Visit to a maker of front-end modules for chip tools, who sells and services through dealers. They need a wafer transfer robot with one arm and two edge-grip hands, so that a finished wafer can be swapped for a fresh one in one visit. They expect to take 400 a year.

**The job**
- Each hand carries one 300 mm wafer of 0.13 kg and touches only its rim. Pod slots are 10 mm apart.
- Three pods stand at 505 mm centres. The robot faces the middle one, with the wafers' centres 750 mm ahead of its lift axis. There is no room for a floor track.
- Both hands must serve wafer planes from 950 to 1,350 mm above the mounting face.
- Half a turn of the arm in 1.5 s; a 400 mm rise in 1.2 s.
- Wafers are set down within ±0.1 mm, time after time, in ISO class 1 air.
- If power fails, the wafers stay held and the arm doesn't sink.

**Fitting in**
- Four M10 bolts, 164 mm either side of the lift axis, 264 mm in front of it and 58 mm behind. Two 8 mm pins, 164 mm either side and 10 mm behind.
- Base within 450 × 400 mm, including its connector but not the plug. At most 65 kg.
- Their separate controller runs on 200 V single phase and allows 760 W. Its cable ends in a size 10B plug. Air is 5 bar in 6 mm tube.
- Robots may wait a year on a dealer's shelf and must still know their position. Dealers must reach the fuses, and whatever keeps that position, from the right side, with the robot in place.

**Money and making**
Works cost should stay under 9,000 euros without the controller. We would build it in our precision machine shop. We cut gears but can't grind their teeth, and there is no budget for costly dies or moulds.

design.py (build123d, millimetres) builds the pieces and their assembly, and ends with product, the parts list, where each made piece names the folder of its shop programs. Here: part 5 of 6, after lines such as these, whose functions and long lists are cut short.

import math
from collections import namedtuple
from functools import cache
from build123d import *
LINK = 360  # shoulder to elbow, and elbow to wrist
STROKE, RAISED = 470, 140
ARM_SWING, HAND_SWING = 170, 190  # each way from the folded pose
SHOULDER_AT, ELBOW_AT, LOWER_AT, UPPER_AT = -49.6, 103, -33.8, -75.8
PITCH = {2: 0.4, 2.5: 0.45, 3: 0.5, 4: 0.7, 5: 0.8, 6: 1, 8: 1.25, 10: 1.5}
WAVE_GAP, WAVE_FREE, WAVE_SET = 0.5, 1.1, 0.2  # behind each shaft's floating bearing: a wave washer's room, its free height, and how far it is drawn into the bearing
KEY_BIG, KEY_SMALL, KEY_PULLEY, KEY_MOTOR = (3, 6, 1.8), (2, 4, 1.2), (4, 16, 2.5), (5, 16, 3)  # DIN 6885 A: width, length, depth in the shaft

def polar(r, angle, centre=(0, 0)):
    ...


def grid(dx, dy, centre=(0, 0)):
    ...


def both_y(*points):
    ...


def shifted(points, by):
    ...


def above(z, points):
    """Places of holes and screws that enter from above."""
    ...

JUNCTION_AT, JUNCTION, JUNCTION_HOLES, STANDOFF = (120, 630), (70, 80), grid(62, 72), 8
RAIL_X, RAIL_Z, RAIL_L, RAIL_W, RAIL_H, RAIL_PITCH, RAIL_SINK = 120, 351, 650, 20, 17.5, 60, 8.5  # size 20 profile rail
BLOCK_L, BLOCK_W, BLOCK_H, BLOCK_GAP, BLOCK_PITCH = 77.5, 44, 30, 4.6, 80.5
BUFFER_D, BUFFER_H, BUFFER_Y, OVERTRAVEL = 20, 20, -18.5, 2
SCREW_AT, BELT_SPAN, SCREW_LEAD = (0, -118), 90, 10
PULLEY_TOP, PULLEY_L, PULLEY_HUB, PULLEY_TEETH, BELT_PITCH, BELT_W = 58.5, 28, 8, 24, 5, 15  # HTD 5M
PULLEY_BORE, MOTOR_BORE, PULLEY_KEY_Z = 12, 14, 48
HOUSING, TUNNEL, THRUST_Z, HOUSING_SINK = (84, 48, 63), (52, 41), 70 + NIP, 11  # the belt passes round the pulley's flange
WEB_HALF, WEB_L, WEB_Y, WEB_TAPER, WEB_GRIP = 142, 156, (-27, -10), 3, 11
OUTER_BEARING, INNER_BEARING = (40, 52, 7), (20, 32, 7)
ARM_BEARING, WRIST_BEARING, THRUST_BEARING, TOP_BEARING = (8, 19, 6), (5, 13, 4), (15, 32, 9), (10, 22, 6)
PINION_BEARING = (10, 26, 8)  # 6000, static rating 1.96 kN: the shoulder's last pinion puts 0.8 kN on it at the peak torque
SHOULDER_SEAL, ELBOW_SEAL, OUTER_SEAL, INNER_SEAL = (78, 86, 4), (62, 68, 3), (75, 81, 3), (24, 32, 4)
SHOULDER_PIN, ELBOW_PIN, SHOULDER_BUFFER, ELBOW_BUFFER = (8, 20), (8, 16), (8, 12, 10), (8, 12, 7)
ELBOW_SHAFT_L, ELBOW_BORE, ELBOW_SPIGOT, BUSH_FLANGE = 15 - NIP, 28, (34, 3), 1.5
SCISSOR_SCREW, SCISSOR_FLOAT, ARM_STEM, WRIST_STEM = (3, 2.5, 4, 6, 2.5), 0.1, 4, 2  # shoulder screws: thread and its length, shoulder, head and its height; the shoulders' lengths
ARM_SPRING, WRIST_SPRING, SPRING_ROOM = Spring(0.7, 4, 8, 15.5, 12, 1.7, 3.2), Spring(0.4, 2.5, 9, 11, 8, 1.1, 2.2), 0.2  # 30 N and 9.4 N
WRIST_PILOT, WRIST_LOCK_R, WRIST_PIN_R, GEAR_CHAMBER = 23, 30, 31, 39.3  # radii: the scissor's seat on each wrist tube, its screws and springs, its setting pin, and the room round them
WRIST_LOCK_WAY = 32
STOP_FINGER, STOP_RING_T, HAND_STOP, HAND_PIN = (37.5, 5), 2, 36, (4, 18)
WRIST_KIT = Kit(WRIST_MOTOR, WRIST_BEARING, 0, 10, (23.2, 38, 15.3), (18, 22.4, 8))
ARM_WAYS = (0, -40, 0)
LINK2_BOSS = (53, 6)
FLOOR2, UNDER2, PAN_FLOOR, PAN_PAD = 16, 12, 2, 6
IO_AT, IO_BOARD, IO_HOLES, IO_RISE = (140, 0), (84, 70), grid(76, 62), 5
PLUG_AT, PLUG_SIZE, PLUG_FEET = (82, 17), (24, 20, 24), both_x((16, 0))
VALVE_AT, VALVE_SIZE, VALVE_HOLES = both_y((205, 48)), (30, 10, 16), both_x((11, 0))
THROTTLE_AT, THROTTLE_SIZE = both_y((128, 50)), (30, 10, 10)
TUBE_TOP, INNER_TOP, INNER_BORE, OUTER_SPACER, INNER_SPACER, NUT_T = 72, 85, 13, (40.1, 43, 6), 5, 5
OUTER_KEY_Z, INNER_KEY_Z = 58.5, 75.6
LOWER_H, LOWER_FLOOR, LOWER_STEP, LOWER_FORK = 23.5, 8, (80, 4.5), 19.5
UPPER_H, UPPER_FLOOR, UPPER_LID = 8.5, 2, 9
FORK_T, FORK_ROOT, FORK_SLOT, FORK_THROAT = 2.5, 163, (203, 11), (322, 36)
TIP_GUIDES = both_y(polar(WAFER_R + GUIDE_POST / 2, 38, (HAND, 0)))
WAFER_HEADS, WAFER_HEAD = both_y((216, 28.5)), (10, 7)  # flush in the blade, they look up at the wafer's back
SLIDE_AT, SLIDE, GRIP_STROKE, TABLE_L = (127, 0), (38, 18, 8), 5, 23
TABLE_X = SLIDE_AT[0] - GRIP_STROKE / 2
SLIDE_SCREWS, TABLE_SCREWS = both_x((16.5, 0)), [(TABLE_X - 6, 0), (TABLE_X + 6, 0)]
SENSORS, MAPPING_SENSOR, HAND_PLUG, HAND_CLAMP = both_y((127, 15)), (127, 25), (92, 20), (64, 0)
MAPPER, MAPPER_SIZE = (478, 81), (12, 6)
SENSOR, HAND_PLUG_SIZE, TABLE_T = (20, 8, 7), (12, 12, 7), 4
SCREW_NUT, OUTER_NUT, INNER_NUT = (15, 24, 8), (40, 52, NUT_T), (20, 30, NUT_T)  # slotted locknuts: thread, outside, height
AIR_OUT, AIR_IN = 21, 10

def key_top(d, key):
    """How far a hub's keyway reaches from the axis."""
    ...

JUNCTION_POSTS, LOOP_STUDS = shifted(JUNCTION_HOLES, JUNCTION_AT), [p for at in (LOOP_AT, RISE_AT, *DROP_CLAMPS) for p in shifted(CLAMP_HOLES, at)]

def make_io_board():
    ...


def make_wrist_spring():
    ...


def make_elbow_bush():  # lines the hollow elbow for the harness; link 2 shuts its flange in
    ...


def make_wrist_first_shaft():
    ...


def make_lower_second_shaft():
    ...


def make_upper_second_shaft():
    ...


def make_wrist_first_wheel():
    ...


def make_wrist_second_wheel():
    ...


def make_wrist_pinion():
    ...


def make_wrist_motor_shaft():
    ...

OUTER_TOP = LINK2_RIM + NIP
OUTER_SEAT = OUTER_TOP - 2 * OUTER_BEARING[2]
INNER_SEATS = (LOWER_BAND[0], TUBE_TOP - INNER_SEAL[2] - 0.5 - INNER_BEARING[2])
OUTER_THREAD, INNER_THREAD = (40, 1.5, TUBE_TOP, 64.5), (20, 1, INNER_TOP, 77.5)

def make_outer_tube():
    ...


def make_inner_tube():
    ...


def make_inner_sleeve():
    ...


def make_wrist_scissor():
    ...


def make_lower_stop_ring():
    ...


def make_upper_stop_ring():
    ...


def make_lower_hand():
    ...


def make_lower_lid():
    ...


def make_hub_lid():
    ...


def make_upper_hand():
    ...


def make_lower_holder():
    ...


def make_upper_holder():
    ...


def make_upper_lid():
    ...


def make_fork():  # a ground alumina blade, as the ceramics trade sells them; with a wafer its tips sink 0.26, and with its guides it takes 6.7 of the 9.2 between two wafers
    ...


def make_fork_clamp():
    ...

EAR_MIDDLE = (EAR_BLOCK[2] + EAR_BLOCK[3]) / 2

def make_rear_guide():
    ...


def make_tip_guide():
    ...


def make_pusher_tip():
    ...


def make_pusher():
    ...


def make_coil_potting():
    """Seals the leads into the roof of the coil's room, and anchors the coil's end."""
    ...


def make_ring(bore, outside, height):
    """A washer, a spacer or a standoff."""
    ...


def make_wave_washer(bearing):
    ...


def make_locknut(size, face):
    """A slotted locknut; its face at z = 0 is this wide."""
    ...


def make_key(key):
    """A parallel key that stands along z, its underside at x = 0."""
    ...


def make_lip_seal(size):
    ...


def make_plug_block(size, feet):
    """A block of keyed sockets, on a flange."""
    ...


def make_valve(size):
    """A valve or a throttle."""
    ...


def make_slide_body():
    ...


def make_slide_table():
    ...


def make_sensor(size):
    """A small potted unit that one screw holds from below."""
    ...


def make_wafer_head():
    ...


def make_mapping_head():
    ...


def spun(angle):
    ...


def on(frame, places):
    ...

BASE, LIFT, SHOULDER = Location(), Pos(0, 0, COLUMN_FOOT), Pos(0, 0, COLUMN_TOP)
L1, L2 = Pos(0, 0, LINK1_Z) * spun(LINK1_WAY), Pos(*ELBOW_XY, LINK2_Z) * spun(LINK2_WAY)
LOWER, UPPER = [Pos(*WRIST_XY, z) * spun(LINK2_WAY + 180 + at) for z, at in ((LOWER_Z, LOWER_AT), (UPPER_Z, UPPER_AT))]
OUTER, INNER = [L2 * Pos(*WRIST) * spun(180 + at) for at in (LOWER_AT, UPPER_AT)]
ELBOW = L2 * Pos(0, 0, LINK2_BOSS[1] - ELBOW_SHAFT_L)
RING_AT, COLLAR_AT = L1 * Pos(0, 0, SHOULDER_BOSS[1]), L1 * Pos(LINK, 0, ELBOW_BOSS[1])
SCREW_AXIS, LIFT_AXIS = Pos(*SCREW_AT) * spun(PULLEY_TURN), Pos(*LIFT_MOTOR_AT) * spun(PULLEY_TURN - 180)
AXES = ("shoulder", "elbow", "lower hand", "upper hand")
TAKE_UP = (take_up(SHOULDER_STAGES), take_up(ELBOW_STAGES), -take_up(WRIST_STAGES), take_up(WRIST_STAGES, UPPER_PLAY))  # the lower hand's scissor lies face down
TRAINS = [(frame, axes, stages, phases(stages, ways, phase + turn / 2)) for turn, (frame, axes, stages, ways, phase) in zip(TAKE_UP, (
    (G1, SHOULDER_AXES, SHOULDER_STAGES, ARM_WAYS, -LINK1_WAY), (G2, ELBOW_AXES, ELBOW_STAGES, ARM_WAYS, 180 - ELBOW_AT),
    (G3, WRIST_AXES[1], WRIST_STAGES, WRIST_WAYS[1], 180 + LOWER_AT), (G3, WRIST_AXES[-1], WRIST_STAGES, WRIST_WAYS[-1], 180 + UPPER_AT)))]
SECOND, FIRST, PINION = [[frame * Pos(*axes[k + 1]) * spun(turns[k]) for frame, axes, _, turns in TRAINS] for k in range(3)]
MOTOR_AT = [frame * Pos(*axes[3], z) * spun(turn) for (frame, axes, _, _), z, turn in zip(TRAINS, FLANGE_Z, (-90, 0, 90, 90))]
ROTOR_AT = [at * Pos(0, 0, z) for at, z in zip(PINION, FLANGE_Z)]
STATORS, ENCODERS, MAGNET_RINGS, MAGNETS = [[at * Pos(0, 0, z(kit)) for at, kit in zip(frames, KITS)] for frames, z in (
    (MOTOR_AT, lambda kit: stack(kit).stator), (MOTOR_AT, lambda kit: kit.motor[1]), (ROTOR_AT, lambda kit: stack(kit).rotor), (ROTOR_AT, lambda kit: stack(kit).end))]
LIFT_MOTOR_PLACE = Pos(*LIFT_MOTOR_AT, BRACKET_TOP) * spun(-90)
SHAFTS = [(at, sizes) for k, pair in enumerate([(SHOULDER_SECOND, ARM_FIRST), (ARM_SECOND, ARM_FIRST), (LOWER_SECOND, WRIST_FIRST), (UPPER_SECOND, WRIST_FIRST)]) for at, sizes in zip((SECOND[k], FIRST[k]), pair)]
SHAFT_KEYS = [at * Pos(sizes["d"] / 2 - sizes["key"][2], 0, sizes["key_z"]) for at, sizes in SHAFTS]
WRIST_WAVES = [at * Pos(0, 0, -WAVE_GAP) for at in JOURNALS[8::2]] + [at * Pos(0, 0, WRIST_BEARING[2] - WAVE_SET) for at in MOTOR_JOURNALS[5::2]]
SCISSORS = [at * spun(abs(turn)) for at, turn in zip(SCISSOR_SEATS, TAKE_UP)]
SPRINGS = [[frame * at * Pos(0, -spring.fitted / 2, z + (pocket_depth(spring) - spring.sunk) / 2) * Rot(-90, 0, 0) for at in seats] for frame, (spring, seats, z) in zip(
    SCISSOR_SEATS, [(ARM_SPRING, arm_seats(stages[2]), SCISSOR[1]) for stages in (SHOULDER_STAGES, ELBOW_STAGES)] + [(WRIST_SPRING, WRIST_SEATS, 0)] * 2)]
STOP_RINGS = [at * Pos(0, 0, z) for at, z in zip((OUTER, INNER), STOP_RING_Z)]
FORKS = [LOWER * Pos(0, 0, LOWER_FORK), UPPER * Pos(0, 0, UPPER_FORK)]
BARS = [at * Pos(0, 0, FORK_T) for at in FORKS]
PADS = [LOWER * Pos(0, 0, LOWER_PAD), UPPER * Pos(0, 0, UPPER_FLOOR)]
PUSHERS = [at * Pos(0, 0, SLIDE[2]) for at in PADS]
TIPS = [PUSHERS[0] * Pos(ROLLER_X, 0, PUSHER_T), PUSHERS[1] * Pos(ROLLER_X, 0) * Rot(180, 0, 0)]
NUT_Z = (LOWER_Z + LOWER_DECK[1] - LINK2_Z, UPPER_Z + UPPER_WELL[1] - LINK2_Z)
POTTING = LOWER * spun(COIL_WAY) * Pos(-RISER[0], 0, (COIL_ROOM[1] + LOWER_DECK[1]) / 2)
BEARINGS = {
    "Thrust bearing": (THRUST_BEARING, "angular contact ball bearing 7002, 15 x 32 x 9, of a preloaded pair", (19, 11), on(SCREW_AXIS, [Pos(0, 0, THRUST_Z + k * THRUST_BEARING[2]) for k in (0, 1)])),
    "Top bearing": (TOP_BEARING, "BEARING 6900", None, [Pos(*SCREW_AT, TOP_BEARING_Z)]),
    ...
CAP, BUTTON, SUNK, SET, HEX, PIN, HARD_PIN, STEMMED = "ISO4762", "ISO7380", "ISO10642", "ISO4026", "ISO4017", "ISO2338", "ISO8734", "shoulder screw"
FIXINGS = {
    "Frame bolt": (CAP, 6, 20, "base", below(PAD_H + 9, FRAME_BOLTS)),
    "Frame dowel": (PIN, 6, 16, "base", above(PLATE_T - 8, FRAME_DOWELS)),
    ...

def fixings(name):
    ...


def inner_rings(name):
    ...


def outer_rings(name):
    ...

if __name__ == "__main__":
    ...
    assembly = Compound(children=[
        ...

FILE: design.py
        *[at * make_wrist_motor_shaft() for at in ROTOR_AT[2:]],  # Wrist motor shaft
        *[at * make_ring(*WRIST_KIT.stator) for at in STATORS[2:]],  # Wrist stator
        *[at * make_ring(*WRIST_KIT.rotor) for at in MAGNET_RINGS[2:]],  # Wrist rotor
        *[at * make_wave_washer(WRIST_BEARING) for at in WRIST_WAVES],  # Wrist wave washer
        *[at * make_wrist_pinion() for at in PINION[2:]],  # Wrist pinion
        *[at * make_wrist_first_shaft() for at in FIRST[2:]],  # Wrist first shaft
        *[at * make_wrist_first_wheel() for at in FIRST[2:]],  # Wrist first wheel
        SECOND[2] * make_lower_second_shaft(),  # Lower second shaft-1
        SECOND[3] * make_upper_second_shaft(),  # Upper second shaft-1
        *[at * make_wrist_second_wheel() for at in SECOND[2:]],  # Wrist second wheel
        *[at * make_key(KEY_SMALL) for at in SHAFT_KEYS[4:]],  # Wrist key
        L2 * Pos(0, 0, LINK2_BOSS[1] + ELBOW_SPIGOT[1]) * make_elbow_bush(),  # Elbow bush-1
        L2 * Pos(*IO_AT, FLOOR2 + IO_RISE) * make_io_board(),  # IO board-1
        L2 * Pos(*PLUG_AT, FLOOR2) * spun(90) * make_plug_block(PLUG_SIZE, PLUG_FEET),  # Power plug-1
        *[at * make_valve(VALVE_SIZE) for at in on(L2, above(FLOOR2, VALVE_AT))],  # Valve
        *[at * make_valve(THROTTLE_SIZE) for at in on(L2, above(FLOOR2, THROTTLE_AT))],  # Throttle
        OUTER * make_outer_tube(),  # Outer tube-1
        INNER * make_inner_tube(),  # Inner tube-1
        *[at * make_wrist_scissor() for at in SCISSORS[2:]],  # Wrist scissor
        *[at * make_wrist_spring() for at in SPRINGS[2] + SPRINGS[3]],  # Wrist spring
        STOP_RINGS[0] * make_lower_stop_ring(),  # Lower stop ring-1
        STOP_RINGS[1] * make_upper_stop_ring(),  # Upper stop ring-1
        OUTER * Pos(0, 0, TUBE_TOP) * Rot(180, 0, 0) * make_lip_seal(INNER_SEAL),  # Inner seal-1
        OUTER * Pos(0, 0, OUTER_TOP) * make_ring(*OUTER_SPACER),  # Outer spacer-1
        INNER * Pos(0, 0, INNER_SEATS[1] + INNER_BEARING[2]) * make_ring(INNER_BEARING[0] + 0.1, INNER_SEAL[0], INNER_SPACER),  # Inner spacer-1
        INNER * Pos(0, 0, INNER_SEATS[0] + INNER_BEARING[2]) * make_inner_sleeve(),  # Inner sleeve-1
        OUTER * Pos(OUTER_BEARING[0] / 2 - KEY_BIG[2], 0, OUTER_KEY_Z) * make_key(KEY_BIG),  # Hand key-1
        INNER * Pos(INNER_BEARING[0] / 2 - KEY_BIG[2], 0, INNER_KEY_Z) * make_key(KEY_BIG),  # Hand key-2
        OUTER * Pos(0, 0, NUT_Z[0]) * make_locknut(OUTER_NUT, 49),  # Outer locknut-1
        INNER * Pos(0, 0, NUT_Z[1]) * make_locknut(INNER_NUT, 28),  # Inner locknut-1

        LOWER * make_lower_hand(),  # Lower hand-1
        LOWER * Pos(0, 0, LOWER_H) * make_lower_lid(),  # Lower lid-1
        LOWER * Pos(0, 0, LOWER_H) * make_hub_lid(),  # Hub lid-1
        POTTING * make_coil_potting(),  # Coil potting-1
        UPPER * make_upper_hand(),  # Upper hand-1
        UPPER * Pos(0, 0, UPPER_H) * make_upper_lid(),  # Upper lid-1
        FORKS[0] * make_lower_holder(),  # Lower holder-1
        FORKS[1] * make_upper_holder(),  # Upper holder-1
        *[at * make_fork() for at in FORKS],  # Fork
        *[at * make_fork_clamp() for at in BARS],  # Fork clamp
        *[at * Pos(0, s * EAR_MIDDLE) * make_rear_guide() for at in BARS for s in (1, -1)],  # Rear guide
        *[at * Pos(*xy) * make_tip_guide() for at in BARS for xy in TIP_GUIDES],  # Tip guide
        *[FORKS[1] * Pos(*xy) * make_mapping_head() for xy in both_y(MAPPER)],  # Mapping head
        *[at * Pos(*xy) * make_wafer_head() for at in FORKS for xy in WAFER_HEADS],  # Wafer head
        PADS[1] * Pos(*MAPPING_SENSOR) * make_sensor(SENSOR),  # Mapping sensor-1
        *[at * Pos(*SLIDE_AT) * make_slide_body() for at in PADS],  # Air slide
        *[at * Pos(TABLE_X, 0) * make_slide_table() for at in PADS],  # Slide table
        *[at * make_pusher() for at in PUSHERS],  # Pusher
        *[at * make_pusher_tip() for at in TIPS],  # Pusher tip
        *[at * Pos(*SENSORS[0]) * make_sensor(SENSOR) for at in PADS],  # Pusher sensor
        *[at * Pos(*SENSORS[1]) * make_sensor(SENSOR) for at in PADS],  # Wafer sensor
        *[at * Pos(*HAND_PLUG) * make_sensor(HAND_PLUG_SIZE) for at in PADS],  # Hand plug

        *outer_rings("Thrust bearing"),  # Thrust bearing outer
        *inner_rings("Thrust bearing"),  # Thrust bearing inner
        *outer_rings("Top bearing"),  # Top bearing outer
        *inner_rings("Top bearing"),  # Top bearing inner
        *outer_rings("Shoulder bearing"),  # Shoulder bearing outer
        *inner_rings("Shoulder bearing"),  # Shoulder bearing inner
        *outer_rings("Elbow bearing"),  # Elbow bearing outer
        *inner_rings("Elbow bearing"),  # Elbow bearing inner
        *outer_rings("Pinion bearing"),  # Pinion bearing outer
        *inner_rings("Pinion bearing"),  # Pinion bearing inner
        *outer_rings("Arm bearing"),  # Arm bearing outer
        *inner_rings("Arm bearing"),  # Arm bearing inner
        *outer_rings("Wrist bearing"),  # Wrist bearing outer
        *inner_rings("Wrist bearing"),  # Wrist bearing inner
        *outer_rings("Arm motor bearing"),  # Arm motor bearing outer
        *inner_rings("Arm motor bearing"),  # Arm motor bearing inner
        *outer_rings("Wrist motor bearing"),  # Wrist motor bearing outer
        *inner_rings("Wrist motor bearing"),  # Wrist motor bearing inner
        *outer_rings("Outer tube bearing"),  # Outer tube bearing outer
        *inner_rings("Outer tube bearing"),  # Outer tube bearing inner
        *outer_rings("Inner tube bearing"),  # Inner tube bearing outer
        *inner_rings("Inner tube bearing"),  # Inner tube bearing inner

        *fixings("Frame bolt"),  # Frame bolt
        *fixings("Frame dowel"),  # Frame dowel
        *fixings("Strip screw"),  # Strip screw
        *fixings("Earth screw"),  # Earth screw
        *fixings("Panel earth screw"),  # Panel earth screw
        *fixings("Floor clamp screw"),  # Floor clamp screw
        *fixings("Jack bolt"),  # Jack bolt
        *fixings("Housing screw"),  # Housing screw
        *fixings("Housing dowel"),  # Housing dowel
        *fixings("Bearing cap screw"),  # Bearing cap screw
        *fixings("Bracket screw"),  # Bracket screw
        *fixings("Lift motor screw"),  # Lift motor screw
        *fixings("Fan screw"),  # Fan screw
        *fixings("Rail screw"),  # Rail screw
        *fixings("Stop block screw"),  # Stop block screw
        *fixings("Stop block dowel"),  # Stop block dowel
        *fixings("Sill screw"),  # Sill screw
        *fixings("Junction board screw"),  # Junction board screw
        *fixings("Right edge screw"),  # Right edge screw
        *fixings("Left edge screw"),  # Left edge screw
        *fixings("Right cover screw"),  # Right cover screw
        *fixings("Left cover screw"),  # Left cover screw
        *fixings("Panel screw"),  # Panel screw
        *fixings("Socket screw"),  # Socket screw
        *fixings("Hatch screw"),  # Hatch screw
        *fixings("Top cover screw"),  # Top cover screw
        *fixings("Tab screw"),  # Tab screw
        *fixings("Seal screw"),  # Seal screw
        *fixings("Gauge plate screw"),  # Gauge plate screw
        *fixings("Gauge bar screw"),  # Gauge bar screw
        *fixings("Screw pulley set screw"),  # Screw pulley set screw
        *fixings("Motor pulley set screw"),  # Motor pulley set screw
        *fixings("Block screw"),  # Block screw
        *fixings("Ball nut screw"),  # Ball nut screw
        *fixings("Column screw"),  # Column screw
        *fixings("Carriage clamp screw"),  # Carriage clamp screw
        *fixings("Shoulder shaft screw"),  # Shoulder shaft screw
        *fixings("Shoulder scissor screw"),  # Shoulder scissor screw
        *fixings("Shoulder gear screw"),  # Shoulder gear screw
        *fixings("Shoulder gear dowel"),  # Shoulder gear dowel
        *fixings("Shoulder ring screw"),  # Shoulder ring screw
        *fixings("Collar screw"),  # Collar screw
        *fixings("Shoulder stop pin"),  # Shoulder stop pin
        *fixings("Elbow stop pin"),  # Elbow stop pin
        *fixings("Shoulder case screw"),  # Shoulder case screw
        *fixings("Elbow case screw"),  # Elbow case screw
        *fixings("Shoulder case dowel"),  # Shoulder case dowel
        *fixings("Elbow case dowel"),  # Elbow case dowel
        *fixings("Shoulder motor screw"),  # Shoulder motor screw
        *fixings("Elbow motor screw"),  # Elbow motor screw
        *fixings("Shoulder encoder screw"),  # Shoulder encoder screw
        *fixings("Elbow encoder screw"),  # Elbow encoder screw
        *fixings("Shoulder guide screw"),  # Shoulder guide screw
        *fixings("Elbow guide screw"),  # Elbow guide screw
        *fixings("Harness block screw"),  # Harness block screw
        *fixings("Shoulder clamp screw"),  # Shoulder clamp screw
        *fixings("Sill clamp screw"),  # Sill clamp screw
        *fixings("Link 1 lid screw"),  # Link 1 lid screw
        *fixings("Belly screw"),  # Belly screw
        *fixings("Shoulder set screw"),  # Shoulder set screw
        *fixings("Elbow set screw"),  # Elbow set screw
        *fixings("Lower set screw"),  # Lower set screw
        *fixings("Upper set screw"),  # Upper set screw
        *fixings("Link 1 earth screw"),  # Link 1 earth screw
        *fixings("Link 2 earth screw"),  # Link 2 earth screw
        *fixings("Elbow scissor screw"),  # Elbow scissor screw
        *fixings("Elbow gear screw"),  # Elbow gear screw
        *fixings("Elbow gear dowel"),  # Elbow gear dowel
        *fixings("Link 2 screw"),  # Link 2 screw
        *fixings("Link 2 dowel"),  # Link 2 dowel
        *fixings("Pan screw"),  # Pan screw
        *fixings("Pan dowel"),  # Pan dowel
        *fixings("Lower stop pin"),  # Lower stop pin
        *fixings("Upper stop pin"),  # Upper stop pin
        *fixings("Duct screw"),  # Duct screw
        *fixings("Liner screw"),  # Liner screw
        *fixings("Setting plug"),  # Setting plug
        *fixings("Forearm clamp screw"),  # Forearm clamp screw
        *fixings("Lead clamp screw"),  # Lead clamp screw
        *fixings("Wrist ring screw"),  # Wrist ring screw
        *fixings("Wrist motor screw"),  # Wrist motor screw
        *fixings("Lower encoder screw"),  # Lower encoder screw
        *fixings("Upper encoder screw"),  # Upper encoder screw
        *fixings("IO board screw"),  # IO board screw
        *fixings("Power plug screw"),  # Power plug screw
        *fixings("Valve screw"),  # Valve screw
        *fixings("Throttle screw"),  # Throttle screw
        *fixings("Link 2 lid screw"),  # Link 2 lid screw
        *fixings("Lower unit screw"),  # Lower unit screw
        *fixings("Lower scissor screw"),  # Lower scissor screw
        *fixings("Lower clamp screw"),  # Lower clamp screw
        *fixings("Lower levelling screw"),  # Lower levelling screw
        *fixings("Lower draw screw"),  # Lower draw screw
        *fixings("Lower fork screw"),  # Lower fork screw
        *fixings("Lower fork dowel"),  # Lower fork dowel
        *fixings("Lower guide screw"),  # Lower guide screw
        *fixings("Lower ear screw"),  # Lower ear screw
        *fixings("Hub lid screw"),  # Hub lid screw
        *fixings("Lower lid screw"),  # Lower lid screw
        *fixings("Lower pusher screw"),  # Lower pusher screw
        *fixings("Lower tip screw"),  # Lower tip screw
        *fixings("Upper unit screw"),  # Upper unit screw
        *fixings("Upper scissor screw"),  # Upper scissor screw
        *fixings("Upper levelling screw"),  # Upper levelling screw
        *fixings("Upper draw screw"),  # Upper draw screw
        *fixings("Upper fork screw"),  # Upper fork screw
        *fixings("Upper fork dowel"),  # Upper fork dowel
        *fixings("Upper guide screw"),  # Upper guide screw
        *fixings("Upper ear screw"),  # Upper ear screw
        *fixings("Upper lid screw"),  # Upper lid screw
        *fixings("Upper front screw"),  # Upper front screw
        *fixings("Upper pusher screw"),  # Upper pusher screw
        *fixings("Upper tip screw"),  # Upper tip screw
    ])

    def each(name, *numbers):
        """Copies by number; all of them for a set of screws or pins."""
        return [f"{name}-{k}" for k in numbers or range(1, len(FIXINGS[name][4]) + 1)]

    def made(material, finish, *names):
        return {name: {"folder": name.lower().replace(" ", "_"), "material": material, "finish": finish} for name in names}

    def bought(name, material, finish, grams, *threads):
        return {"bought": name, "material": material, "finish": finish, "grams": grams, **({"threads": list(threads)} if threads else {})}

    def thread(male, d, z0, z1, at=(0, 0), pitch=None):
        return {"male": male, "d": d, "pitch": pitch or PITCH[d], "from": [*at, z0], "to": [*at, z1]}

    def point(frame, x=0, y=0, z=0):
        return [round(v, 3) for v in (frame * Pos(x, y, z)).position]

    def way(frame, x=0, y=0, z=1):
        return [round(v, 6) for v in (frame * Pos(x, y, z)).position - frame.position]

    ALUMINIUM, STAINLESS, GEAR_STEEL, ACETAL = "aluminium 6061-T6", "stainless steel 304", "case-hardening steel 16MnCr5", "acetal (POM)"
    RAIL_SET = f"profile rail and carriage 20, standard, side grease port, {RAIL_L} long, 17.8 kN"
    SCREW_SET = "ball screw and nut 20 x 10, thread 604 long, ground, 11 kN"
    CONNECTOR = "heavy-duty connector size 10B, 42 contacts and earth, bulkhead housing with lever, 250 V 10 A"
    AIR_SLIDE = "air slide cylinder, bore 6, stroke 5, spring extended, 6 N"
    LIFT_SERVO = "AC servo motor 400 W 1.27 N m, 60 frame, with 24 V spring brake 1.3 N m, 200 V, 3000 rpm, 17-bit absolute encoder, thermal protector"
    ARM_SERVO, WRIST_SERVO = [f"frameless servo motor {size}, 48 V, with thermistor" for size in ("50 x 14, bore 30, 0.54 N m", "38 x 6, bore 18, 0.1 N m")]
    ENCODER_SET = "magnetic shaft-end encoder kit 28, 17-bit absolute, multi-turn with 3.6 V backup, 5 V 60 mA"

    def pulley(bore, key, flanges, grams):
        screw = {"male": False, "d": 5, "pitch": PITCH[5], "from": [key_top(bore, key), 0, PULLEY_HUB / 2], "to": [13.5, 0, PULLEY_HUB / 2]}
        return bought(f"timing pulley HTD 5M, 24 teeth, 15 mm belt, {flanges}, bore {bore}, keyway", "aluminium 6061", "aluminium", grams, screw)

    pieces = {
        **made(ALUMINIUM, "black anodised", "Base plate", "Column", "Wrist ring"),
        **made("aluminium A356", "#1b1b1e paint", "Frame"),
        **made("aluminium A356", "aluminium", "Carriage"),
        **made(ALUMINIUM, "black paint", "Link 1", "Link 1 lid", "Link 1 belly", "Link 2", "Link 2 lid", "Wrist pan"),
        **made(ALUMINIUM, "aluminium", "Gauge plate", "Gauge bar", "Screw housing", "Bearing cap", "Motor bracket", "Stop block", "Shoulder case", "Elbow case", "Lower hand", "Lower lid", "Hub lid", "Upper hand", "Upper lid"),
        **made(ALUMINIUM, "aluminium", "Arm motor housing", "Arm motor cap", "Wrist motor housing", "Wrist motor cap"),
        **made(STAINLESS, "stainless steel", "Clamp strip", "Left cover", "Right cover", "Rear cover", "Top cover", "Front cover", "Hatch", "Socket panel", "Fork clamp", "Pusher",
               "Duct cover", "Lower stop ring", "Upper stop ring", "Lower holder", "Upper holder"),
        **made("spring steel", "bright steel", "Arm spring", "Wrist spring"),
        **made("stainless steel 303", "stainless steel", "Elbow collar"),
        **made("alloy steel 42CrMo4", "blackened steel", "Shoulder shaft", "Shoulder ring"),
        **made("alloy steel 42CrMo4", "ground steel", "Elbow shaft", "Arm motor shaft", "Wrist motor shaft", "Inner sleeve"),
        **made(GEAR_STEEL, "ground steel", "Shoulder gear", "Elbow gear", "Shoulder scissor", "Elbow scissor", "Shoulder pinion", "Elbow pinion", "Arm first shaft", "Arm first wheel", "Arm second shaft", "Arm second wheel",
               "Shoulder second shaft", "Wrist pinion", "Wrist first shaft", "Wrist first wheel", "Lower second shaft", "Upper second shaft", "Wrist second wheel", "Outer tube", "Inner tube", "Wrist scissor"),
        **made(ACETAL, "black plastic", "Column seal", "Cable clamp", "Sill clamp", "Lead clamp", "Bay clamp", "Cable guide", "Elbow bush", "Wrist liner", "Rear guide", "Tip guide"),
        **made(ACETAL, "white plastic", "Pusher tip"),
        **made("foam", "black rubber", "Link 1 gasket", "Belly gasket", "Link 2 gasket", "Channel dam"),
        **made("FR4", "green", "Junction board", "IO board"),
        "Lift motor": bought(LIFT_SERVO, "aluminium, steel and copper", "black paint", 1570), "Lift rotor": bought(LIFT_SERVO, "steel", "ground steel", 130),
        "Arm stator": bought(ARM_SERVO, "laminated steel and copper, potted", "copper", 108), "Arm rotor": bought(ARM_SERVO, "steel ring with neodymium magnets", "nickel", 27),
        "Wrist stator": bought(WRIST_SERVO, "laminated steel and copper, potted", "copper", 45), "Wrist rotor": bought(WRIST_SERVO, "steel ring with neodymium magnets", "nickel", 8),
        "Encoder": bought(ENCODER_SET, "plastic", "black plastic", 4), "Encoder magnet": bought(ENCODER_SET, "neodymium", "nickel", 0.2),
        "Fork": bought("ceramic wafer blade for 300 mm, alumina 99.5%, ground flat, 2.5 thick, with fibre grooves and two M2 inserts", "alumina", "#dcd9cb plastic", 315,
                       *[thread(False, 2, FORK_T, 0, at) for at in TIP_GUIDES]),
        "Rail": bought(RAIL_SET, "bearing steel", "ground steel", 1436),
        "Rail block": bought(RAIL_SET, "bearing steel", "ground steel", 300, *[thread(False, 5, BLOCK_H, BLOCK_H - 6, at) for at in grid(32, 36)]),
        "Ball screw": bought(SCREW_SET, "bearing steel", "bright steel", 1460, thread(True, SCREW_NUT[0], PULLEY_TOP, THRUST_Z, pitch=1)),
        "Ball nut": bought(SCREW_SET, "bearing steel", "grey steel", 380),
        "Screw locknut": bought("bearing locknut M15x1", "steel", "blackened steel", 16, thread(False, SCREW_NUT[0], 0, SCREW_NUT[2], pitch=1)),
        "Outer locknut": bought("thin bearing locknut M40x1.5", "steel", "blackened steel", 32, thread(False, OUTER_NUT[0], 0, NUT_T, pitch=OUTER_THREAD[1])),
        "Inner locknut": bought("thin bearing locknut M20x1", "steel", "blackened steel", 14, thread(False, INNER_NUT[0], 0, NUT_T, pitch=INNER_THREAD[1])),
        "Outer spacer": bought("bearing spacer sleeve 40 x 43 x 6", "steel", "ground steel", 9),
        "Inner spacer": bought(f"hardened seal sleeve 20 x {INNER_SEAL[0]} x {INNER_SPACER}", "steel", "ground steel", 5),
        "Coil potting": bought("neutral-cure clean-room potting compound", "silicone", "#b4b4b4 plastic", 0.1),
        "Cable tie": {**bought("miniature cable tie 1.8 x 71, 36 N, cut flush", "nylon", "white plastic", 0.1), "flexible": True},
        "Screw pulley": pulley(PULLEY_BORE, KEY_PULLEY, "two flanges", 59), "Motor pulley": pulley(MOTOR_BORE, KEY_MOTOR, "one flange", 54),
        "Lift belt": {**bought("timing belt round-tooth 5 mm, 15 wide, endless, 300 long, 60 teeth", "rubber", "black rubber", 15), "flexible": True},
        **{f"{kind} wave washer": {**bought(f"bearing preload wave washer for a {size[1]} mm bore, free height {WAVE_FREE}, {newtons} N at {WAVE_GAP}", "spring steel", "blackened steel", 0.1), "flexible": True}
           for kind, size, newtons in (("Pinion", PINION_BEARING, 40), ("Arm", ARM_BEARING, 20), ("Wrist", WRIST_BEARING, 10))},
        "Earth washer": bought("serrated lock washer M4, DIN 6798 A, 4.3 x 8", "spring steel", "zinc steel", 0.2),
        "Pulley key": bought("key DIN 6885 A, 4 x 4 x 16", "steel C45", "bright steel", 1.9),
        "Motor key": bought("key DIN 6885 A, 5 x 5 x 16", "steel C45", "bright steel", 2.9),
        "Arm key": bought("key DIN 6885 A, 3 x 3 x 6", "steel C45", "bright steel", 0.4),
        "Hand key": bought("key DIN 6885 A, 3 x 3 x 6", "steel C45", "bright steel", 0.4),
        "Wrist key": bought("key DIN 6885 A, 2 x 2 x 4", "steel C45", "bright steel", 0.1),
        "Buffer": bought(f"urethane stop buffer {BUFFER_D} x {BUFFER_H} with stud M6", "polyurethane on steel", "#c8781e plastic", 12, thread(True, 6, 0, -10)),
        **{name: bought("urethane bumper bush {} x {} x {}, Shore A 95".format(*size), "polyurethane", "#c8781e plastic", grams)
           for name, size, grams in (("Stop bush", SHOULDER_BUFFER, 0.8), ("Short stop bush", ELBOW_BUFFER, 0.5))},
        "Shoulder seal": bought("rotary shaft seal 78 x 86 x 4, FKM", "rubber FKM", "black rubber", 6),
        "Elbow seal": bought("rotary shaft seal 62 x 68 x 3, FKM", "rubber FKM", "black rubber", 3),
        "Outer seal": bought("rotary shaft seal 75 x 81 x 3, FKM", "rubber FKM", "black rubber", 4),
        "Inner seal": bought("rotary shaft seal 24 x 32 x 4, FKM", "rubber FKM", "black rubber", 2),
        "Fan": bought("axial fan 60 x 60 x 25, 24 V 2.9 W, 56 m3/h, 100 Pa", "pbt, glass-filled", "black plastic", 66),
        "Socket base": bought(CONNECTOR, "nylon", "black plastic", 9),
        "Socket housing": bought(CONNECTOR, "die-cast aluminium", "#8d97a8 paint", 110),
        "Socket insert": bought(CONNECTOR, "polycarbonate and brass", "#a9a9a6 plastic", 75),
        "Socket lever": bought(CONNECTOR, "stainless steel", "stainless steel", 22),
        "Air fitting": bought("push-in bulkhead fitting M8, 6 mm tube outside and 4 mm inside, 10 bar", "brass", "nickel", 16, thread(True, 8, 0, -AIR_IN)),
        "Grease plug": bought("short snap-in plug for a 6 mm hole", "nylon", "#b4b4b4 plastic", 0.2),
        "Harness block": bought("connector block, keyed plugs for power and signal, 250 V 10 A", "nylon and brass", "white plastic", 45),
        "Power plug": bought("connector block, keyed plugs for two motors, 250 V 8 A", "nylon and brass", "white plastic", 14),
        "Valve": bought("miniature solenoid valve 3/2, normally closed, with a through supply port, 24 V 0.5 W, 7 bar", "aluminium and plastic", "#d0d0c8 plastic", 12),
        "Throttle": bought("low-speed exhaust throttle with locknut and clean-room filter, 0.01 to 0.5 l/min", "aluminium and plastic", "#d0d0c8 plastic", 7),
        "Air slide": bought(AIR_SLIDE, "aluminium", "aluminium", 13, *[thread(False, 2.5, 0, 6, at) for at in SLIDE_SCREWS]),
        "Slide table": bought(AIR_SLIDE, "stainless steel", "ground steel", 10, *[thread(False, 2, SLIDE[2], SLIDE[2] - TABLE_T, at) for at in shifted(TABLE_SCREWS, (-TABLE_X, 0))]),
        "Pusher sensor": bought("analogue magnetic position sensor, 0 to 10 V over 8 mm, 24 V 15 mA", "plastic", "black plastic", 3, thread(False, 2.5, 0, 6)),
        "Wafer sensor": bought("fibre amplifier, two reflective channels, 24 V 15 mA", "plastic", "black plastic", 3, thread(False, 2.5, 0, 6)),
        "Mapping sensor": bought("fibre amplifier, through-beam, 24 V 15 mA", "plastic", "black plastic", 3, thread(False, 2.5, 0, 6)),
        "Wafer head": bought("reflective fibre head, flat, top view, 10 x 7 x 2.5, with a twin-core fibre", "plastic", "black plastic", 0.3),
        "Hand plug": bought("connector block, keyed, 8 poles, 50 V 1 A", "nylon and brass", "white plastic", 2, thread(False, 2.5, 0, 6)),
        "Mapping head": bought("through-beam fibre head, flat, side view", "stainless steel", "stainless steel", 1),
        "Strip spacer": bought("spacer washer 8.4 x 14 x 6", "stainless steel", "stainless steel", 4.6),
        "Earth terminal": bought("crimp ring terminal for M4, 1.5 mm2", "tinned copper", "tin", 0.8),
        "Fitting nut": {"bought": "ISO4035 M8"}, "Bracket washer": {"bought": "ISO7089 M6"}, "Clinch nut": {"bought": "CLINCH M4"},
        "Standoff": {"bought": f"STANDOFF M3x{STANDOFF}"}, "Clamp stud": {"bought": "STUD M3x16"}, "Clamp nut": {"bought": "ISO4032 M3"},
        **{name: {"bought": f"{standard} {'' if standard == PIN else 'M'}{m}x{length}", "finish": "stainless steel"} for name, (standard, m, length, _, _) in FIXINGS.items()},
        **{name: bought(f"hardened dowel pin {d} m6 x {length}, steel, ISO 8734", "hardened steel, 60 HRC", "ground steel", round(d * d * length / 162, 1))
           for name, (standard, d, length, _, _) in FIXINGS.items() if standard == HARD_PIN},
        **{name: bought(f"precision shoulder screw {SCISSOR_SCREW[2]} x {length}, M{m}, hex socket, class 12.9", "alloy steel", "blackened steel", 1, thread(True, m, 0, -SCISSOR_SCREW[1]))
           for name, (standard, m, length, _, _) in FIXINGS.items() if standard == STEMMED},
        **{f"{name} {side}": bought(sold, "bearing steel", "ground steel", grams[k]) if grams else {"bought": sold} for name, (_, sold, grams, _) in BEARINGS.items() for k, side in enumerate(("outer", "inner"))},
    }
    pieces["Stop block screw"].update(material="alloy steel, class 12.9", finish="blackened steel")
    for name in ("Clinch nut", "Standoff", "Clamp stud"):  # the kinds that are sold for stainless sheet
        pieces[name].update(material="hardened stainless steel", finish="stainless steel")
    for name, (d, pitch, top, end) in (("Outer tube", OUTER_THREAD), ("Inner tube", INNER_THREAD)):
        pieces[name]["threads"] = [thread(True, d, top, end, pitch=pitch)]

    # Each train: its link, output gear, second shaft and wheel, first shaft and wheel, and pinion.
    GEARS = [("link 1", "Shoulder gear-1", "Shoulder second shaft-1", "Arm second wheel-1", "Arm first shaft-1", "Arm first wheel-1", "Shoulder pinion-1"),
             ("link 1", "Elbow gear-1", "Arm second shaft-1", "Arm second wheel-2", "Arm first shaft-2", "Arm first wheel-2", "Elbow pinion-1"),
             ("link 2", "Outer tube-1", "Lower second shaft-1", "Wrist second wheel-1", "Wrist first shaft-1", "Wrist first wheel-1", "Wrist pinion-1"),
             ("link 2", "Inner tube-1", "Upper second shaft-1", "Wrist second wheel-2", "Wrist first shaft-2", "Wrist first wheel-2", "Wrist pinion-2")]
    Motor = namedtuple("Motor", "housing cap shaft stator rotor encoder magnet wave kind journals")
    MOTORS = [Motor(*[f"{kind} {part}-{n}" for part in ("motor housing", "motor cap", "motor shaft", "stator", "rotor")], f"Encoder-{k}", f"Encoder magnet-{k}", f"{kind} wave washer-{wave}", kind, (2 * n - 1, 2 * n))
              for k, (kind, n, wave) in enumerate((("Arm", 1, 4), ("Arm", 2, 5), ("Wrist", 1, 5), ("Wrist", 2, 6)), 1)]

    # Each gear shaft: its body, shaft, wheel and key, and the kind and number of its pair of bearings.
    KEYS = each("Arm key", 1, 2, 3, 4) + each("Wrist key", 1, 2, 3, 4)
    PAIRS = [("Pinion", 1), *[("Arm", n) for n in (1, 2, 3)], *[("Wrist", n) for n in (1, 2, 3, 4)]]
    SHAFT_SETS = [(f"{axis} {which} shaft", *gears[2 + 2 * j:4 + 2 * j], KEYS[2 * k + j], *PAIRS[2 * k + j])
                  for k, (axis, gears) in enumerate(zip(AXES, GEARS)) for j, which in enumerate(("second", "first"))]
    Scissor = namedtuple("Scissor", "body carrier copy springs spring")
    SCISSOR_SETS = [Scissor("shoulder scissor", "column", "Shoulder scissor-1", each("Arm spring", 1, 2, 3), ARM_SPRING),
                    Scissor("elbow scissor", "link 2", "Elbow scissor-1", each("Arm spring", 4, 5, 6), ARM_SPRING),
                    Scissor("lower scissor", "lower hand", "Wrist scissor-1", each("Wrist spring", 1, 2, 3, 4), WRIST_SPRING),
                    Scissor("upper scissor", "upper hand", "Wrist scissor-2", each("Wrist spring", 5, 6, 7, 8), WRIST_SPRING)]

    def hand_copies(k):
        return ([f"{name}-{k}" for name in ("Fork", "Fork clamp", "Air slide", "Pusher sensor", "Wafer sensor", "Hand plug", "Hand key", "Lead clamp")]
                + [copy for name in ("Rear guide", "Tip guide", "Wafer head") for copy in each(name, 2 * k - 1, 2 * k)])

    bodies = {
        "base": ["Base plate-1"],
        "column": ["Carriage-1", "Column-1", "Ball nut-1", "Cable clamp-2", "Shoulder shaft-1", "Shoulder gear-1", "Shoulder bearing inner-1",
                   *each("Rail block", 1, 2, 3, 4), *each("Buffer", 3, 4)],
        "ball screw": ["Ball screw-1", "Screw locknut-1", "Screw pulley-1", "Pulley key-1", "Top bearing inner-1", *each("Thrust bearing inner", 1, 2)],
        "lift rotor": ["Lift rotor-1", "Motor pulley-1", "Motor key-1"],
        "link 1": [f"{name}-1" for name in ("Link 1", "Link 1 lid", "Link 1 gasket", "Link 1 belly", "Shoulder ring", "Shoulder seal", "Shoulder case", "Elbow case",
                                            "Harness block", "Elbow collar", "Elbow seal", "Shoulder bearing outer", "Elbow bearing outer", "Stop bush", "Short stop bush", "Pinion wave washer")]
        + ["Cable clamp-4", "Sill clamp-1", "Belly gasket-1", "Earth terminal-2", "Earth washer-2", *each("Cable guide", 1, 2), *each("Pinion bearing outer", 1, 2), *each("Arm bearing outer", *range(1, 7)), *each("Arm wave washer", 1, 2, 3)],
        "link 2": [f"{name}-1" for name in ("Link 2", "Link 2 lid", "Link 2 gasket", "Wrist pan", "Wrist ring", "Elbow shaft", "Elbow gear", "Elbow bearing inner", "Elbow bush", "IO board",
                                            "Power plug", "Outer seal", "Duct cover", "Wrist liner", "Cable tie", "Channel dam")]
        + ["Earth terminal-3", "Earth washer-3", "Sill clamp-2", *[copy for name in ("Valve", "Throttle", "Bay clamp", "Outer tube bearing outer") for copy in each(name, 1, 2)],
           *each("Wrist bearing outer", *range(1, 9)), *each("Wrist wave washer", 1, 2, 3, 4)],
        "lower hand": ["Lower hand-1", "Lower lid-1", "Hub lid-1", "Lower holder-1", "Coil potting-1", "Outer tube-1", "Outer spacer-1", "Outer locknut-1", "Inner seal-1",
                       *each("Outer tube bearing inner", 1, 2), *each("Inner tube bearing outer", 1, 2), *hand_copies(1)],
        "upper hand": ["Upper hand-1", "Upper lid-1", "Upper holder-1", "Inner tube-1", "Inner sleeve-1", "Inner spacer-1", "Inner locknut-1", "Mapping sensor-1",
                       *each("Inner tube bearing inner", 1, 2), *each("Mapping head", 1, 2), *hand_copies(2)],
        "lower pusher": ["Slide table-1", "Pusher-1", "Pusher tip-1"],
        "upper pusher": ["Slide table-2", "Pusher-2", "Pusher tip-2"],
        "lower stop ring": ["Lower stop ring-1"],
        "upper stop ring": ["Upper stop ring-1"],
        **{body: [shaft, wheel, key, *each(f"{kind} bearing inner", 2 * n - 1, 2 * n)] for body, shaft, wheel, key, kind, n in SHAFT_SETS},
        **{scissor.body: [scissor.copy] for scissor in SCISSOR_SETS},
        **{f"{axis} rotor": [motor.shaft, motor.rotor, motor.magnet, gears[6], *each(f"{motor.kind} motor bearing inner", *motor.journals)] for axis, gears, motor in zip(AXES, GEARS, MOTORS)},
    }
    for name, fixing in FIXINGS.items():
        bodies[fixing[3]] += each(name)
    for scissor in SCISSOR_SETS:
        bodies[scissor.carrier] += scissor.springs
    for gears, motor in zip(GEARS, MOTORS):
        bodies[gears[0]] += [motor.housing, motor.cap, motor.stator, motor.encoder, motor.wave, *each(f"{motor.kind} motor bearing outer", *motor.journals)]

    GASKETS = (("Link 1 gasket", "Link 1 lid"), ("Belly gasket", "Link 1 belly"), ("Link 2 gasket", "Link 2 lid"))
    STUDS = range(1, len(LOOP_STUDS) + 1)

    def on_shaft(kind, n):
        """Which bearing of a gear shaft is pressed on it, and floats in the case or the pan."""
        return 2 * n - 1 if kind == "Wrist" else 2 * n

    def pressed(into, *copies):
        return [[copy, into, "press"] for copy in copies]

    # The arm's screws (but no earth screw), the set screws and the three locknuts go in with thread-locking compound, which also seals the holes through link 1's floors;
    # the wrist pan lies on flange sealant. Neither is listed as a join
    joins = [
        *pressed("Base plate-1", *each("Frame dowel"), *each("Housing dowel")),
        *pressed("Frame-1", *each("Stop block dowel")),
        *pressed("Rear cover-1", *each("Clinch nut", *range(1, 13)), *each("Standoff", 1, 2, 3, 4), *each("Clamp stud", *STUDS)),
        *pressed("Right cover-1", *each("Clinch nut", 13, 14, 15, 16)),
        ["Grease plug-1", "Front cover-1", "snap"],
        *[[f"{foam}-1", f"{lid}-1", "glue"] for foam, lid in GASKETS],
        *[join for motor in MOTORS for join in ([motor.stator, motor.housing, "glue"], [motor.rotor, motor.shaft, "glue"], [motor.magnet, motor.shaft, "glue"],
                                                *pressed(motor.shaft, *each(f"{motor.kind} motor bearing inner", *motor.journals)))],
        *pressed("Ball screw-1", "Top bearing inner-1"),
        *pressed("Shoulder shaft-1", "Shoulder gear dowel-1"),
        *pressed("Shoulder ring-1", "Shoulder seal-1", "Shoulder stop pin-1"),
        *pressed("Shoulder stop pin-1", "Stop bush-1"),
        *pressed("Elbow stop pin-1", "Short stop bush-1"),
        *pressed("Elbow collar-1", "Elbow seal-1", "Elbow stop pin-1"),
        *pressed("Elbow shaft-1", "Elbow gear dowel-1", "Link 2 dowel-1"),
        *pressed("Link 1-1", *each("Shoulder case dowel"), *each("Elbow case dowel"), "Pinion bearing outer-1", *each("Arm bearing outer", 1, 3, 5)),
        *pressed("Link 2-1", "Lower stop pin-1", *each("Pan dowel"), *each("Wrist bearing outer", 2, 4, 6, 8)),
        *pressed("Wrist pan-1", "Upper stop pin-1"),
        *pressed("Wrist ring-1", "Outer seal-1"),
        *pressed("Outer tube-1", "Inner seal-1", *each("Inner tube bearing outer", 1, 2)),
        ["Coil potting-1", "Lower hand-1", "glue"],
        ["Cable tie-1", "Wrist liner-1", "tie"],
        *pressed("Lower holder-1", *each("Lower fork dowel")),
        *pressed("Upper holder-1", *each("Upper fork dowel")),
        *[join for _, shaft, wheel, _, kind, n in SHAFT_SETS for join in pressed(shaft, wheel, f"{kind} bearing inner-{on_shaft(kind, n)}")],
        *[[head, f"Fork-{k}", "glue"] for k in (1, 2) for head in each("Wafer head", 2 * k - 1, 2 * k)],
        *[[head, "Fork-2", "glue"] for head in each("Mapping head", 1, 2)],
    ]

    def hinge(name, parent, child, frame, swing=None, at=0):
        return {"name": name, "type": "hinge", "on": parent, "moves": child, "at": point(frame), "axis": [0, 0, 1], **({"range": [round(-swing - at, 1), round(swing - at, 1)]} if swing else {})}

    # The controller keeps each axis in its range and slows it near the ends. The lift's last 2 mm each way are overtravel.
    # Shoulder and elbow meet their stop pins 1 degree beyond their range, the hands 4 degrees.
    RING_PLAY = round(WRIST_LOCK_WAY - math.degrees(math.asin((STOP_FINGER[1] + SCISSOR_SCREW[3]) / 2 / WRIST_LOCK_R)) - 0.1, 1)
    LIFT_ENDS = [-RAISED - OVERTRAVEL, STROKE - RAISED + OVERTRAVEL]
    joints = [
        {"name": "lift", "type": "slide", "on": "base", "moves": "column", "at": point(LIFT), "axis": [0, 0, 1], "range": LIFT_ENDS},
        hinge("shoulder", "column", "link 1", RING_AT, ARM_SWING, SHOULDER_AT),
        hinge("elbow", "link 1", "link 2", ELBOW, ARM_SWING, ELBOW_AT),
        hinge("lower hand", "link 2", "lower hand", OUTER * Pos(0, 0, OUTER_SEAT), HAND_SWING, LOWER_AT),
        hinge("upper hand", "link 2", "upper hand", INNER * Pos(0, 0, OUTER_SEAT), HAND_SWING, UPPER_AT),
        *[hinge(f"{which} stop ring", f"{which} hand", f"{which} stop ring", at, RING_PLAY) for which, at in zip(("lower", "upper"), STOP_RINGS)],
        *[{"name": f"{which} grip", "type": "slide", "on": f"{which} hand", "moves": f"{which} pusher", "at": point(at, TABLE_X), "axis": way(at, 1, 0, 0), "range": [0, GRIP_STROKE]}
          for which, at in zip(("lower", "upper"), PUSHERS)],
        *[{**hinge(scissor.body, scissor.carrier, scissor.body, at), "axis": way(at), "range": [-round(abs(turn), 3), 0]} for scissor, at, turn in zip(SCISSOR_SETS, SCISSORS, TAKE_UP)],
        hinge("ball screw", "base", "ball screw", SCREW_AXIS * Pos(0, 0, THRUST_Z)),
        hinge("lift rotor", "base", "lift rotor", LIFT_MOTOR_PLACE),
        *[hinge(f"{axis} {part}", GEARS[k][0], f"{axis} {part}", places[k]) for k, axis in enumerate(AXES) for part, places in (("second shaft", SECOND), ("first shaft", FIRST), ("rotor", ROTOR_AT))],
    ]
    couples = [{"follows": "ball screw", "drive": "lift", "ratio": -360 / SCREW_LEAD, "between": ["Ball screw-1", "Ball nut-1"], "unit": True},
               {"follows": "lift rotor", "drive": "ball screw", "between": ["Motor pulley-1", "Screw pulley-1"], "belt": "Lift belt-1"}]
    for axis, gears, (_, _, stages, _) in zip(AXES, GEARS, TRAINS):
        chain = [axis, f"{axis} second shaft", f"{axis} first shaft", f"{axis} rotor"]
        for k, (_, pinion, wheel) in enumerate(stages[::-1]):
            walks = chain[k] == "shoulder"  # this pinion walks round a gear that stands still
            couples.append({"follows": chain[k + 1], "drive": chain[k], "ratio": (1 if walks else -1) * wheel / pinion, "between": [gears[2 * k + 2], gears[2 * k + 1]]})

    def put(copies, direction, travel):
        return {"put": [copies] if isinstance(copies, str) else copies, "from": direction, "travel": travel}

    def group(name, first, *steps):
        return {"group": name, "steps": [{"put": [first] if isinstance(first, str) else first}, *steps]}

    def fit(*names):
        """Screws and pins go in along their own axes."""
        return [put(each(name), way(FIXINGS[name][4][0], z=-1 if name.endswith("fork dowel") else 1), FIXINGS[name][2] + 5) for name in names]

    def bearing(name, *numbers):
        return [f"{name} {side}-{k}" for k in numbers for side in ("outer", "inner")]

    UP, DOWN, RIGHT, LEFT, BACK, FORE = [0, 0, 1], [0, 0, -1], [1, 0, 0], [-1, 0, 0], [0, 1, 0], [0, -1, 0]

    def hand_steps(k, which):
        units = [f"Pusher sensor-{k}", f"Wafer sensor-{k}", f"Hand plug-{k}", f"Lead clamp-{k}"] + (["Mapping sensor-1"] if k == 2 else [])
        return [group(f"{which} holder", f"{which} holder-1", *fit(f"{which} fork dowel")), *fit(f"{which} levelling screw"), put(f"@{which} holder", UP if k == 1 else DOWN, 20), *fit(f"{which} draw screw"),
                put([f"Air slide-{k}", f"Slide table-{k}"], UP, 30), put(units, UP, 30), *fit(f"{which} unit screw"), *(fit("Lower clamp screw") if k == 1 else []),
                group(f"{which} fork", f"Fork-{k}", put(each("Wafer head", 2 * k - 1, 2 * k) + each("Tip guide", 2 * k - 1, 2 * k), UP, 10), *fit(f"{which} guide screw"),
                      *([put(each("Mapping head", 1, 2), UP, 10)] if k == 2 else [])),
                group(f"{which} clamp", f"Fork clamp-{k}", put(each("Rear guide", 2 * k - 1, 2 * k), DOWN, 10), *fit(f"{which} ear screw")),
                group(f"{which} pusher", f"Pusher-{k}", put(f"Pusher tip-{k}", UP if k == 1 else DOWN, 10), *fit(f"{which} tip screw")),
                put(f"@{which} fork", UP, 20),
                *[put(f"@{which} {part}", UP, 20) for part in (("pusher", "clamp") if k == 1 else ("clamp", "pusher"))],
                *fit(f"{which} pusher screw", f"{which} fork screw")]

    def motor_steps(k, which):
        motor, rear, front = MOTORS[k], way(MOTOR_AT[k]), way(MOTOR_AT[k], z=-1)
        journals = [bearing(f"{motor.kind} motor bearing", n) for n in motor.journals]
        return group(f"{which} motor", motor.housing, put(motor.stator, rear, 35),
                     group(f"{which} rotor", motor.shaft, put(motor.rotor, rear, 35), put(journals[0], front, 40), put(journals[1], rear, 15), put(motor.magnet, rear, 5)),
                     put(f"@{which} rotor", rear, 65), put(motor.wave, rear, 10), put(motor.cap, rear, 15), put(motor.encoder, rear, 5), *fit(f"{which} encoder screw"),
                     put(GEARS[k][6], front, 25), *fit(f"{which} set screw"))

    def shaft_steps(body, shaft, wheel, key, kind, n, at, sizes):
        return group(body, shaft, put(key, way(at, 1, 0, 0), 10), put(wheel, way(at, z=-1 if sizes["wheel"][1] <= sizes["band"][0] else 1), 35),
                     put(bearing(f"{kind} bearing", on_shaft(kind, n)), way(at, z=-1 if kind == "Wrist" else 1), 10))

    def meshed(axis, k):
        """An arm joint's two shafts go in together."""
        return group(f"{axis} shafts", f"@{axis} first shaft", put(f"@{axis} second shaft", way(TRAINS[k][0], *polar(1, 180 + ARM_WAYS[1]), 0), 40))

    order = [
        {"put": ["Base plate-1"]},
        *fit("Frame dowel", "Housing dowel"),
        group("ball screw", ["Ball screw-1", "Ball nut-1"], put(bearing("Top bearing", 1), UP, 15)),  # pressed on while the bare screw stands on the anvil
        # The belt is hung on the screw's pulley on the bench; the bracket is set over it, and the motor's open pulley goes down into it.
        group("screw unit", "Screw housing-1", put(bearing("Thrust bearing", 1), UP, 30), put(bearing("Thrust bearing", 2), UP, 30), put("Bearing cap-1", UP, 10), *fit("Bearing cap screw"),
              put("@ball screw", UP, 80), put("Screw locknut-1", DOWN, 50), put("Pulley key-1", way(SCREW_AXIS, 1, 0, 0), 40), put("Screw pulley-1", DOWN, 40),
              *fit("Screw pulley set screw"), put("Lift belt-1", DOWN, 30)),
        group("motor unit", ["Lift motor-1", "Lift rotor-1"], put("Motor key-1", way(LIFT_AXIS, 1, 0, 0), 10), put("Motor pulley-1", DOWN, 40), *fit("Motor pulley set screw")),
        group("bracket", "Motor bracket-1", *fit("Jack bolt")),
        put("@screw unit", UP, 20), *fit("Housing screw"), put("@bracket", UP, 70), put("@motor unit", UP, 40), *fit("Lift motor screw"),
        put(each("Bracket washer", 1, 2, 3, 4), UP, 10), *fit("Bracket screw"), put(each("Sill clamp", 3, 4, 5), UP, 20), *fit("Floor clamp screw"),
        put("Frame-1", UP, 700), *fit("Frame bolt"),
        put(each("Rail", 1, 2), BACK, 150), *fit("Rail screw"), put([*each("Buffer", 1, 2), "Fan-1", "Earth washer-1"], UP, 20), put("Earth terminal-1", UP, 10), *fit("Fan screw", "Earth screw"),
        put(each("Rail block", 3, 4), UP, 550), put(each("Rail block", 1, 2), UP, 470), *fit("Stop block dowel"), put(each("Stop block", 1, 2), BACK, 20), *fit("Stop block screw"),
        group("column", "Carriage-1", put(each("Buffer", 3, 4), UP, 15), put("Column-1", UP, 10), *fit("Column screw"),
              group("shoulder shaft", "Shoulder shaft-1", *fit("Shoulder gear dowel")), put("@shoulder shaft", UP, 15), *fit("Shoulder shaft screw")),
        put("@column", BACK, 250), *fit("Block screw"), {"put": each("Ball nut screw"), "path": [[0, 0, -WEB_L], [0, 250, 0]]},
        put("Cable clamp-2", BACK, 100), *fit("Carriage clamp screw"),
        put("Column seal-1", UP, 190), *fit("Seal screw"),
        group("rear cover", "Rear cover-1", put(each("Clinch nut", 1, 2, 3, 4), LEFT, 10), put(each("Clinch nut", 5, 6, 7, 8), RIGHT, 10), put(each("Clinch nut", 9, 10, 11, 12), DOWN, 10),
              put(each("Standoff", 1, 2, 3, 4) + each("Clamp stud", *STUDS), BACK, 20), put(["Junction board-1", *each("Cable clamp", 1, 3), *each("Sill clamp", 6, 7)], FORE, 30),
              *fit("Junction board screw"), put(each("Clamp nut", *STUDS), FORE, 15)),
        put("@rear cover", BACK, 30), *fit("Sill screw"),
        group("right cover", "Right cover-1", put(each("Clinch nut", 13, 14, 15, 16), LEFT, 30), put("Socket panel-1", LEFT, 30), *fit("Panel screw"),
              put(["Socket base-1", "Socket housing-1", "Socket insert-1", "Socket lever-1"], RIGHT, 20), *fit("Socket screw"), put("Air fitting-1", RIGHT, 15), put("Fitting nut-1", LEFT, 30),
              put("Earth washer-4", LEFT, 30), put("Earth terminal-4", LEFT, 30), *fit("Panel earth screw")),
        put("@right cover", RIGHT, 40), *fit("Right edge screw", "Right cover screw"), put("Left cover-1", LEFT, 40), *fit("Left edge screw", "Left cover screw"),
        put("Hatch-1", RIGHT, 10), *fit("Hatch screw"),
        put("Top cover-1", UP, 190), put("Front cover-1", UP, 10), *fit("Top cover screw", "Tab screw"), put("Grease plug-1", UP, 10),
        group("gauge", "Gauge plate-1", put("Gauge bar-1", DOWN, 10), *fit("Gauge bar screw")), put("@gauge", UP, 20), *fit("Gauge plate screw"),
        put(each("Clamp strip", 1, 2), UP, 10), put(each("Strip spacer", *range(1, 9)), UP, 10), *fit("Strip screw"),

        *[shaft_steps(*copies, *place) for copies, place in zip(SHAFT_SETS, SHAFTS)], meshed("shoulder", 0), meshed("elbow", 1),
        *[motor_steps(k, which) for k, which in enumerate(("Shoulder", "Elbow", "Lower", "Upper"))],
        group("shoulder case", "Shoulder case-1", put(["Pinion wave washer-1", "Arm wave washer-1"], DOWN, 35), put("Cable guide-1", UP, 45), *fit("Shoulder guide screw")),
        group("elbow case", "Elbow case-1", put(each("Arm wave washer", 2, 3), UP, 35), put("Cable guide-2", DOWN, 45), *fit("Elbow guide screw")),
        *[group(f"{which} gear", f"{which} gear-1", put(scissor.springs, down, 25), put(scissor.copy, down, 25), *fit(f"{which} scissor screw"))
          for which, down, scissor in zip(("Shoulder", "Elbow"), (DOWN, UP), SCISSOR_SETS)],
        *[group(lid, f"{lid}-1", put(f"{foam}-1", UP if "belly" in lid else DOWN, 10)) for foam, lid in GASKETS],
        group("shoulder ring", "Shoulder ring-1", put("Shoulder seal-1", UP, 10), *fit("Shoulder stop pin"), put("Stop bush-1", DOWN, 10)),
        group("collar", "Elbow collar-1", put("Elbow seal-1", UP, 10), *fit("Elbow stop pin"), put("Short stop bush-1", UP, 10)),
        group("elbow shaft", "Elbow shaft-1", *fit("Elbow gear dowel", "Link 2 dowel")),
        group("link 1", "Link 1-1", put(bearing("Shoulder bearing", 1), DOWN, 20), put("@shoulder ring", DOWN, 10), *fit("Shoulder ring screw"),
              put(bearing("Pinion bearing", 1) + bearing("Arm bearing", 1), UP, 90), put(bearing("Arm bearing", 3, 5), DOWN, 90), *fit("Shoulder case dowel", "Elbow case dowel"),
              put(bearing("Elbow bearing", 1), UP, 20), put("@collar", UP, 10), *fit("Collar screw"), put("@elbow shaft", UP, 30), put("@Elbow gear", DOWN, 100), *fit("Elbow gear screw"),
              put("@elbow shafts", DOWN, 90), put("@elbow case", DOWN, 90), *fit("Elbow case screw"), put("@Elbow motor", DOWN, 90), *fit("Elbow motor screw")),
        put("@link 1", UP, 45), put("@Shoulder gear", UP, 100), *fit("Shoulder gear screw"),
        put("@shoulder shafts", UP, 90), put("@shoulder case", UP, 90), *fit("Shoulder case screw"), put("@Shoulder motor", UP, 90), *fit("Shoulder motor screw"),
        put(["Harness block-1", "Cable clamp-4", "Sill clamp-1", "Earth washer-2"], UP, 90), put("Earth terminal-2", UP, 90),
        *fit("Harness block screw", "Shoulder clamp screw", "Sill clamp screw", "Link 1 earth screw"),
        put("@Link 1 lid", UP, 20), *fit("Link 1 lid screw"), put("@Link 1 belly", DOWN, 10), *fit("Belly screw"),

        group("outer tube", "Outer tube-1", put(bearing("Inner tube bearing", 1), DOWN, 15), put("Inner sleeve-1", UP, 45), put(bearing("Inner tube bearing", 2), UP, 15), put("Inner seal-1", UP, 10),
              put(SCISSOR_SETS[2].springs, UP, 50), put("Wrist scissor-1", UP, 50), *fit("Lower scissor screw"), put("Lower stop ring-1", UP, 50)),
        group("inner tube", "Inner tube-1", put(SCISSOR_SETS[3].springs, DOWN, 10), put("Wrist scissor-2", DOWN, 10), *fit("Upper scissor screw")),
        group("wrist ring", "Wrist ring-1", put("Outer seal-1", UP, 10)),
        group("pan", "Wrist pan-1", *fit("Upper stop pin", "Setting plug"), put([*each("Wrist wave washer", 1, 2, 3, 4), "Duct cover-1"], UP, 15), put("Wrist liner-1", UP, 15), *fit("Duct screw", "Liner screw")),
        group("link 2", "Link 2-1", *fit("Lower stop pin"), put("Channel dam-1", UP, 20),
              put(bearing("Outer tube bearing", 1), UP, 20), put(bearing("Outer tube bearing", 2), UP, 20), put("@wrist ring", UP, 10), *fit("Wrist ring screw"),
              put(bearing("Wrist bearing", 2, 4, 6, 8), DOWN, 35), put("@outer tube", DOWN, 70), put("@inner tube", DOWN, 85), put("Upper stop ring-1", DOWN, 15),
              *[put(f"@{which} hand {shaft} shaft", DOWN, 40) for shaft in ("second", "first") for which in ("lower", "upper")],
              *fit("Pan dowel"), put("@pan", DOWN, 100), *fit("Pan screw"), put("@Lower motor", UP, 50), put("@Upper motor", UP, 50), *fit("Wrist motor screw"),
              put(["IO board-1", "Power plug-1", "Earth washer-3", "Sill clamp-2", *each("Valve", 1, 2), *each("Throttle", 1, 2)], UP, 40), put("Earth terminal-3", UP, 40),
              *fit("IO board screw", "Power plug screw", "Valve screw", "Throttle screw", "Forearm clamp screw", "Link 2 earth screw")),
        put("Elbow bush-1", UP, 25), put("@link 2", UP, 20), *fit("Link 2 screw"),

        group("lower hand", "Lower hand-1", {"put": ["Coil potting-1"], "in_place": "poured"}, *hand_steps(1, "Lower")), group("upper hand", "Upper hand-1", *hand_steps(2, "Upper")),
        put("Outer spacer-1", UP, 55), put("Hand key-1", way(OUTER, 1, 0, 0), 10), put("@lower hand", UP, 55), put("Outer locknut-1", UP, 40),
        put("Inner spacer-1", UP, 35), put("Hand key-2", way(INNER, 1, 0, 0), 6), put("Hub lid-1", UP, 25), put("Lower lid-1", UP, 15), *fit("Hub lid screw", "Lower lid screw"),
        # The upper hand's coils are drawn out long to pass the hubs, the locknuts and their tubular spanners. They spring back, and are tied to the liner and laid between the ribs.
        put("@upper hand", UP, 30), put("Inner locknut-1", UP, 25), {"put": ["Cable tie-1"], "in_place": "tied"}, put("Upper lid-1", UP, 15), *fit("Upper lid screw", "Upper front screw"),
        # With both hands on, their leads get their slack and are clamped. Link 2's lid slides in under the hands, which are swung aside for its screws.
        put(each("Bay clamp", 1, 2), UP, 33), *fit("Lead clamp screw"), {"put": ["@Link 2 lid"], "path": [[0, 0, 3.2], way(L2, -LINK, 0, 0)]}, *fit("Link 2 lid screw"),
    ]
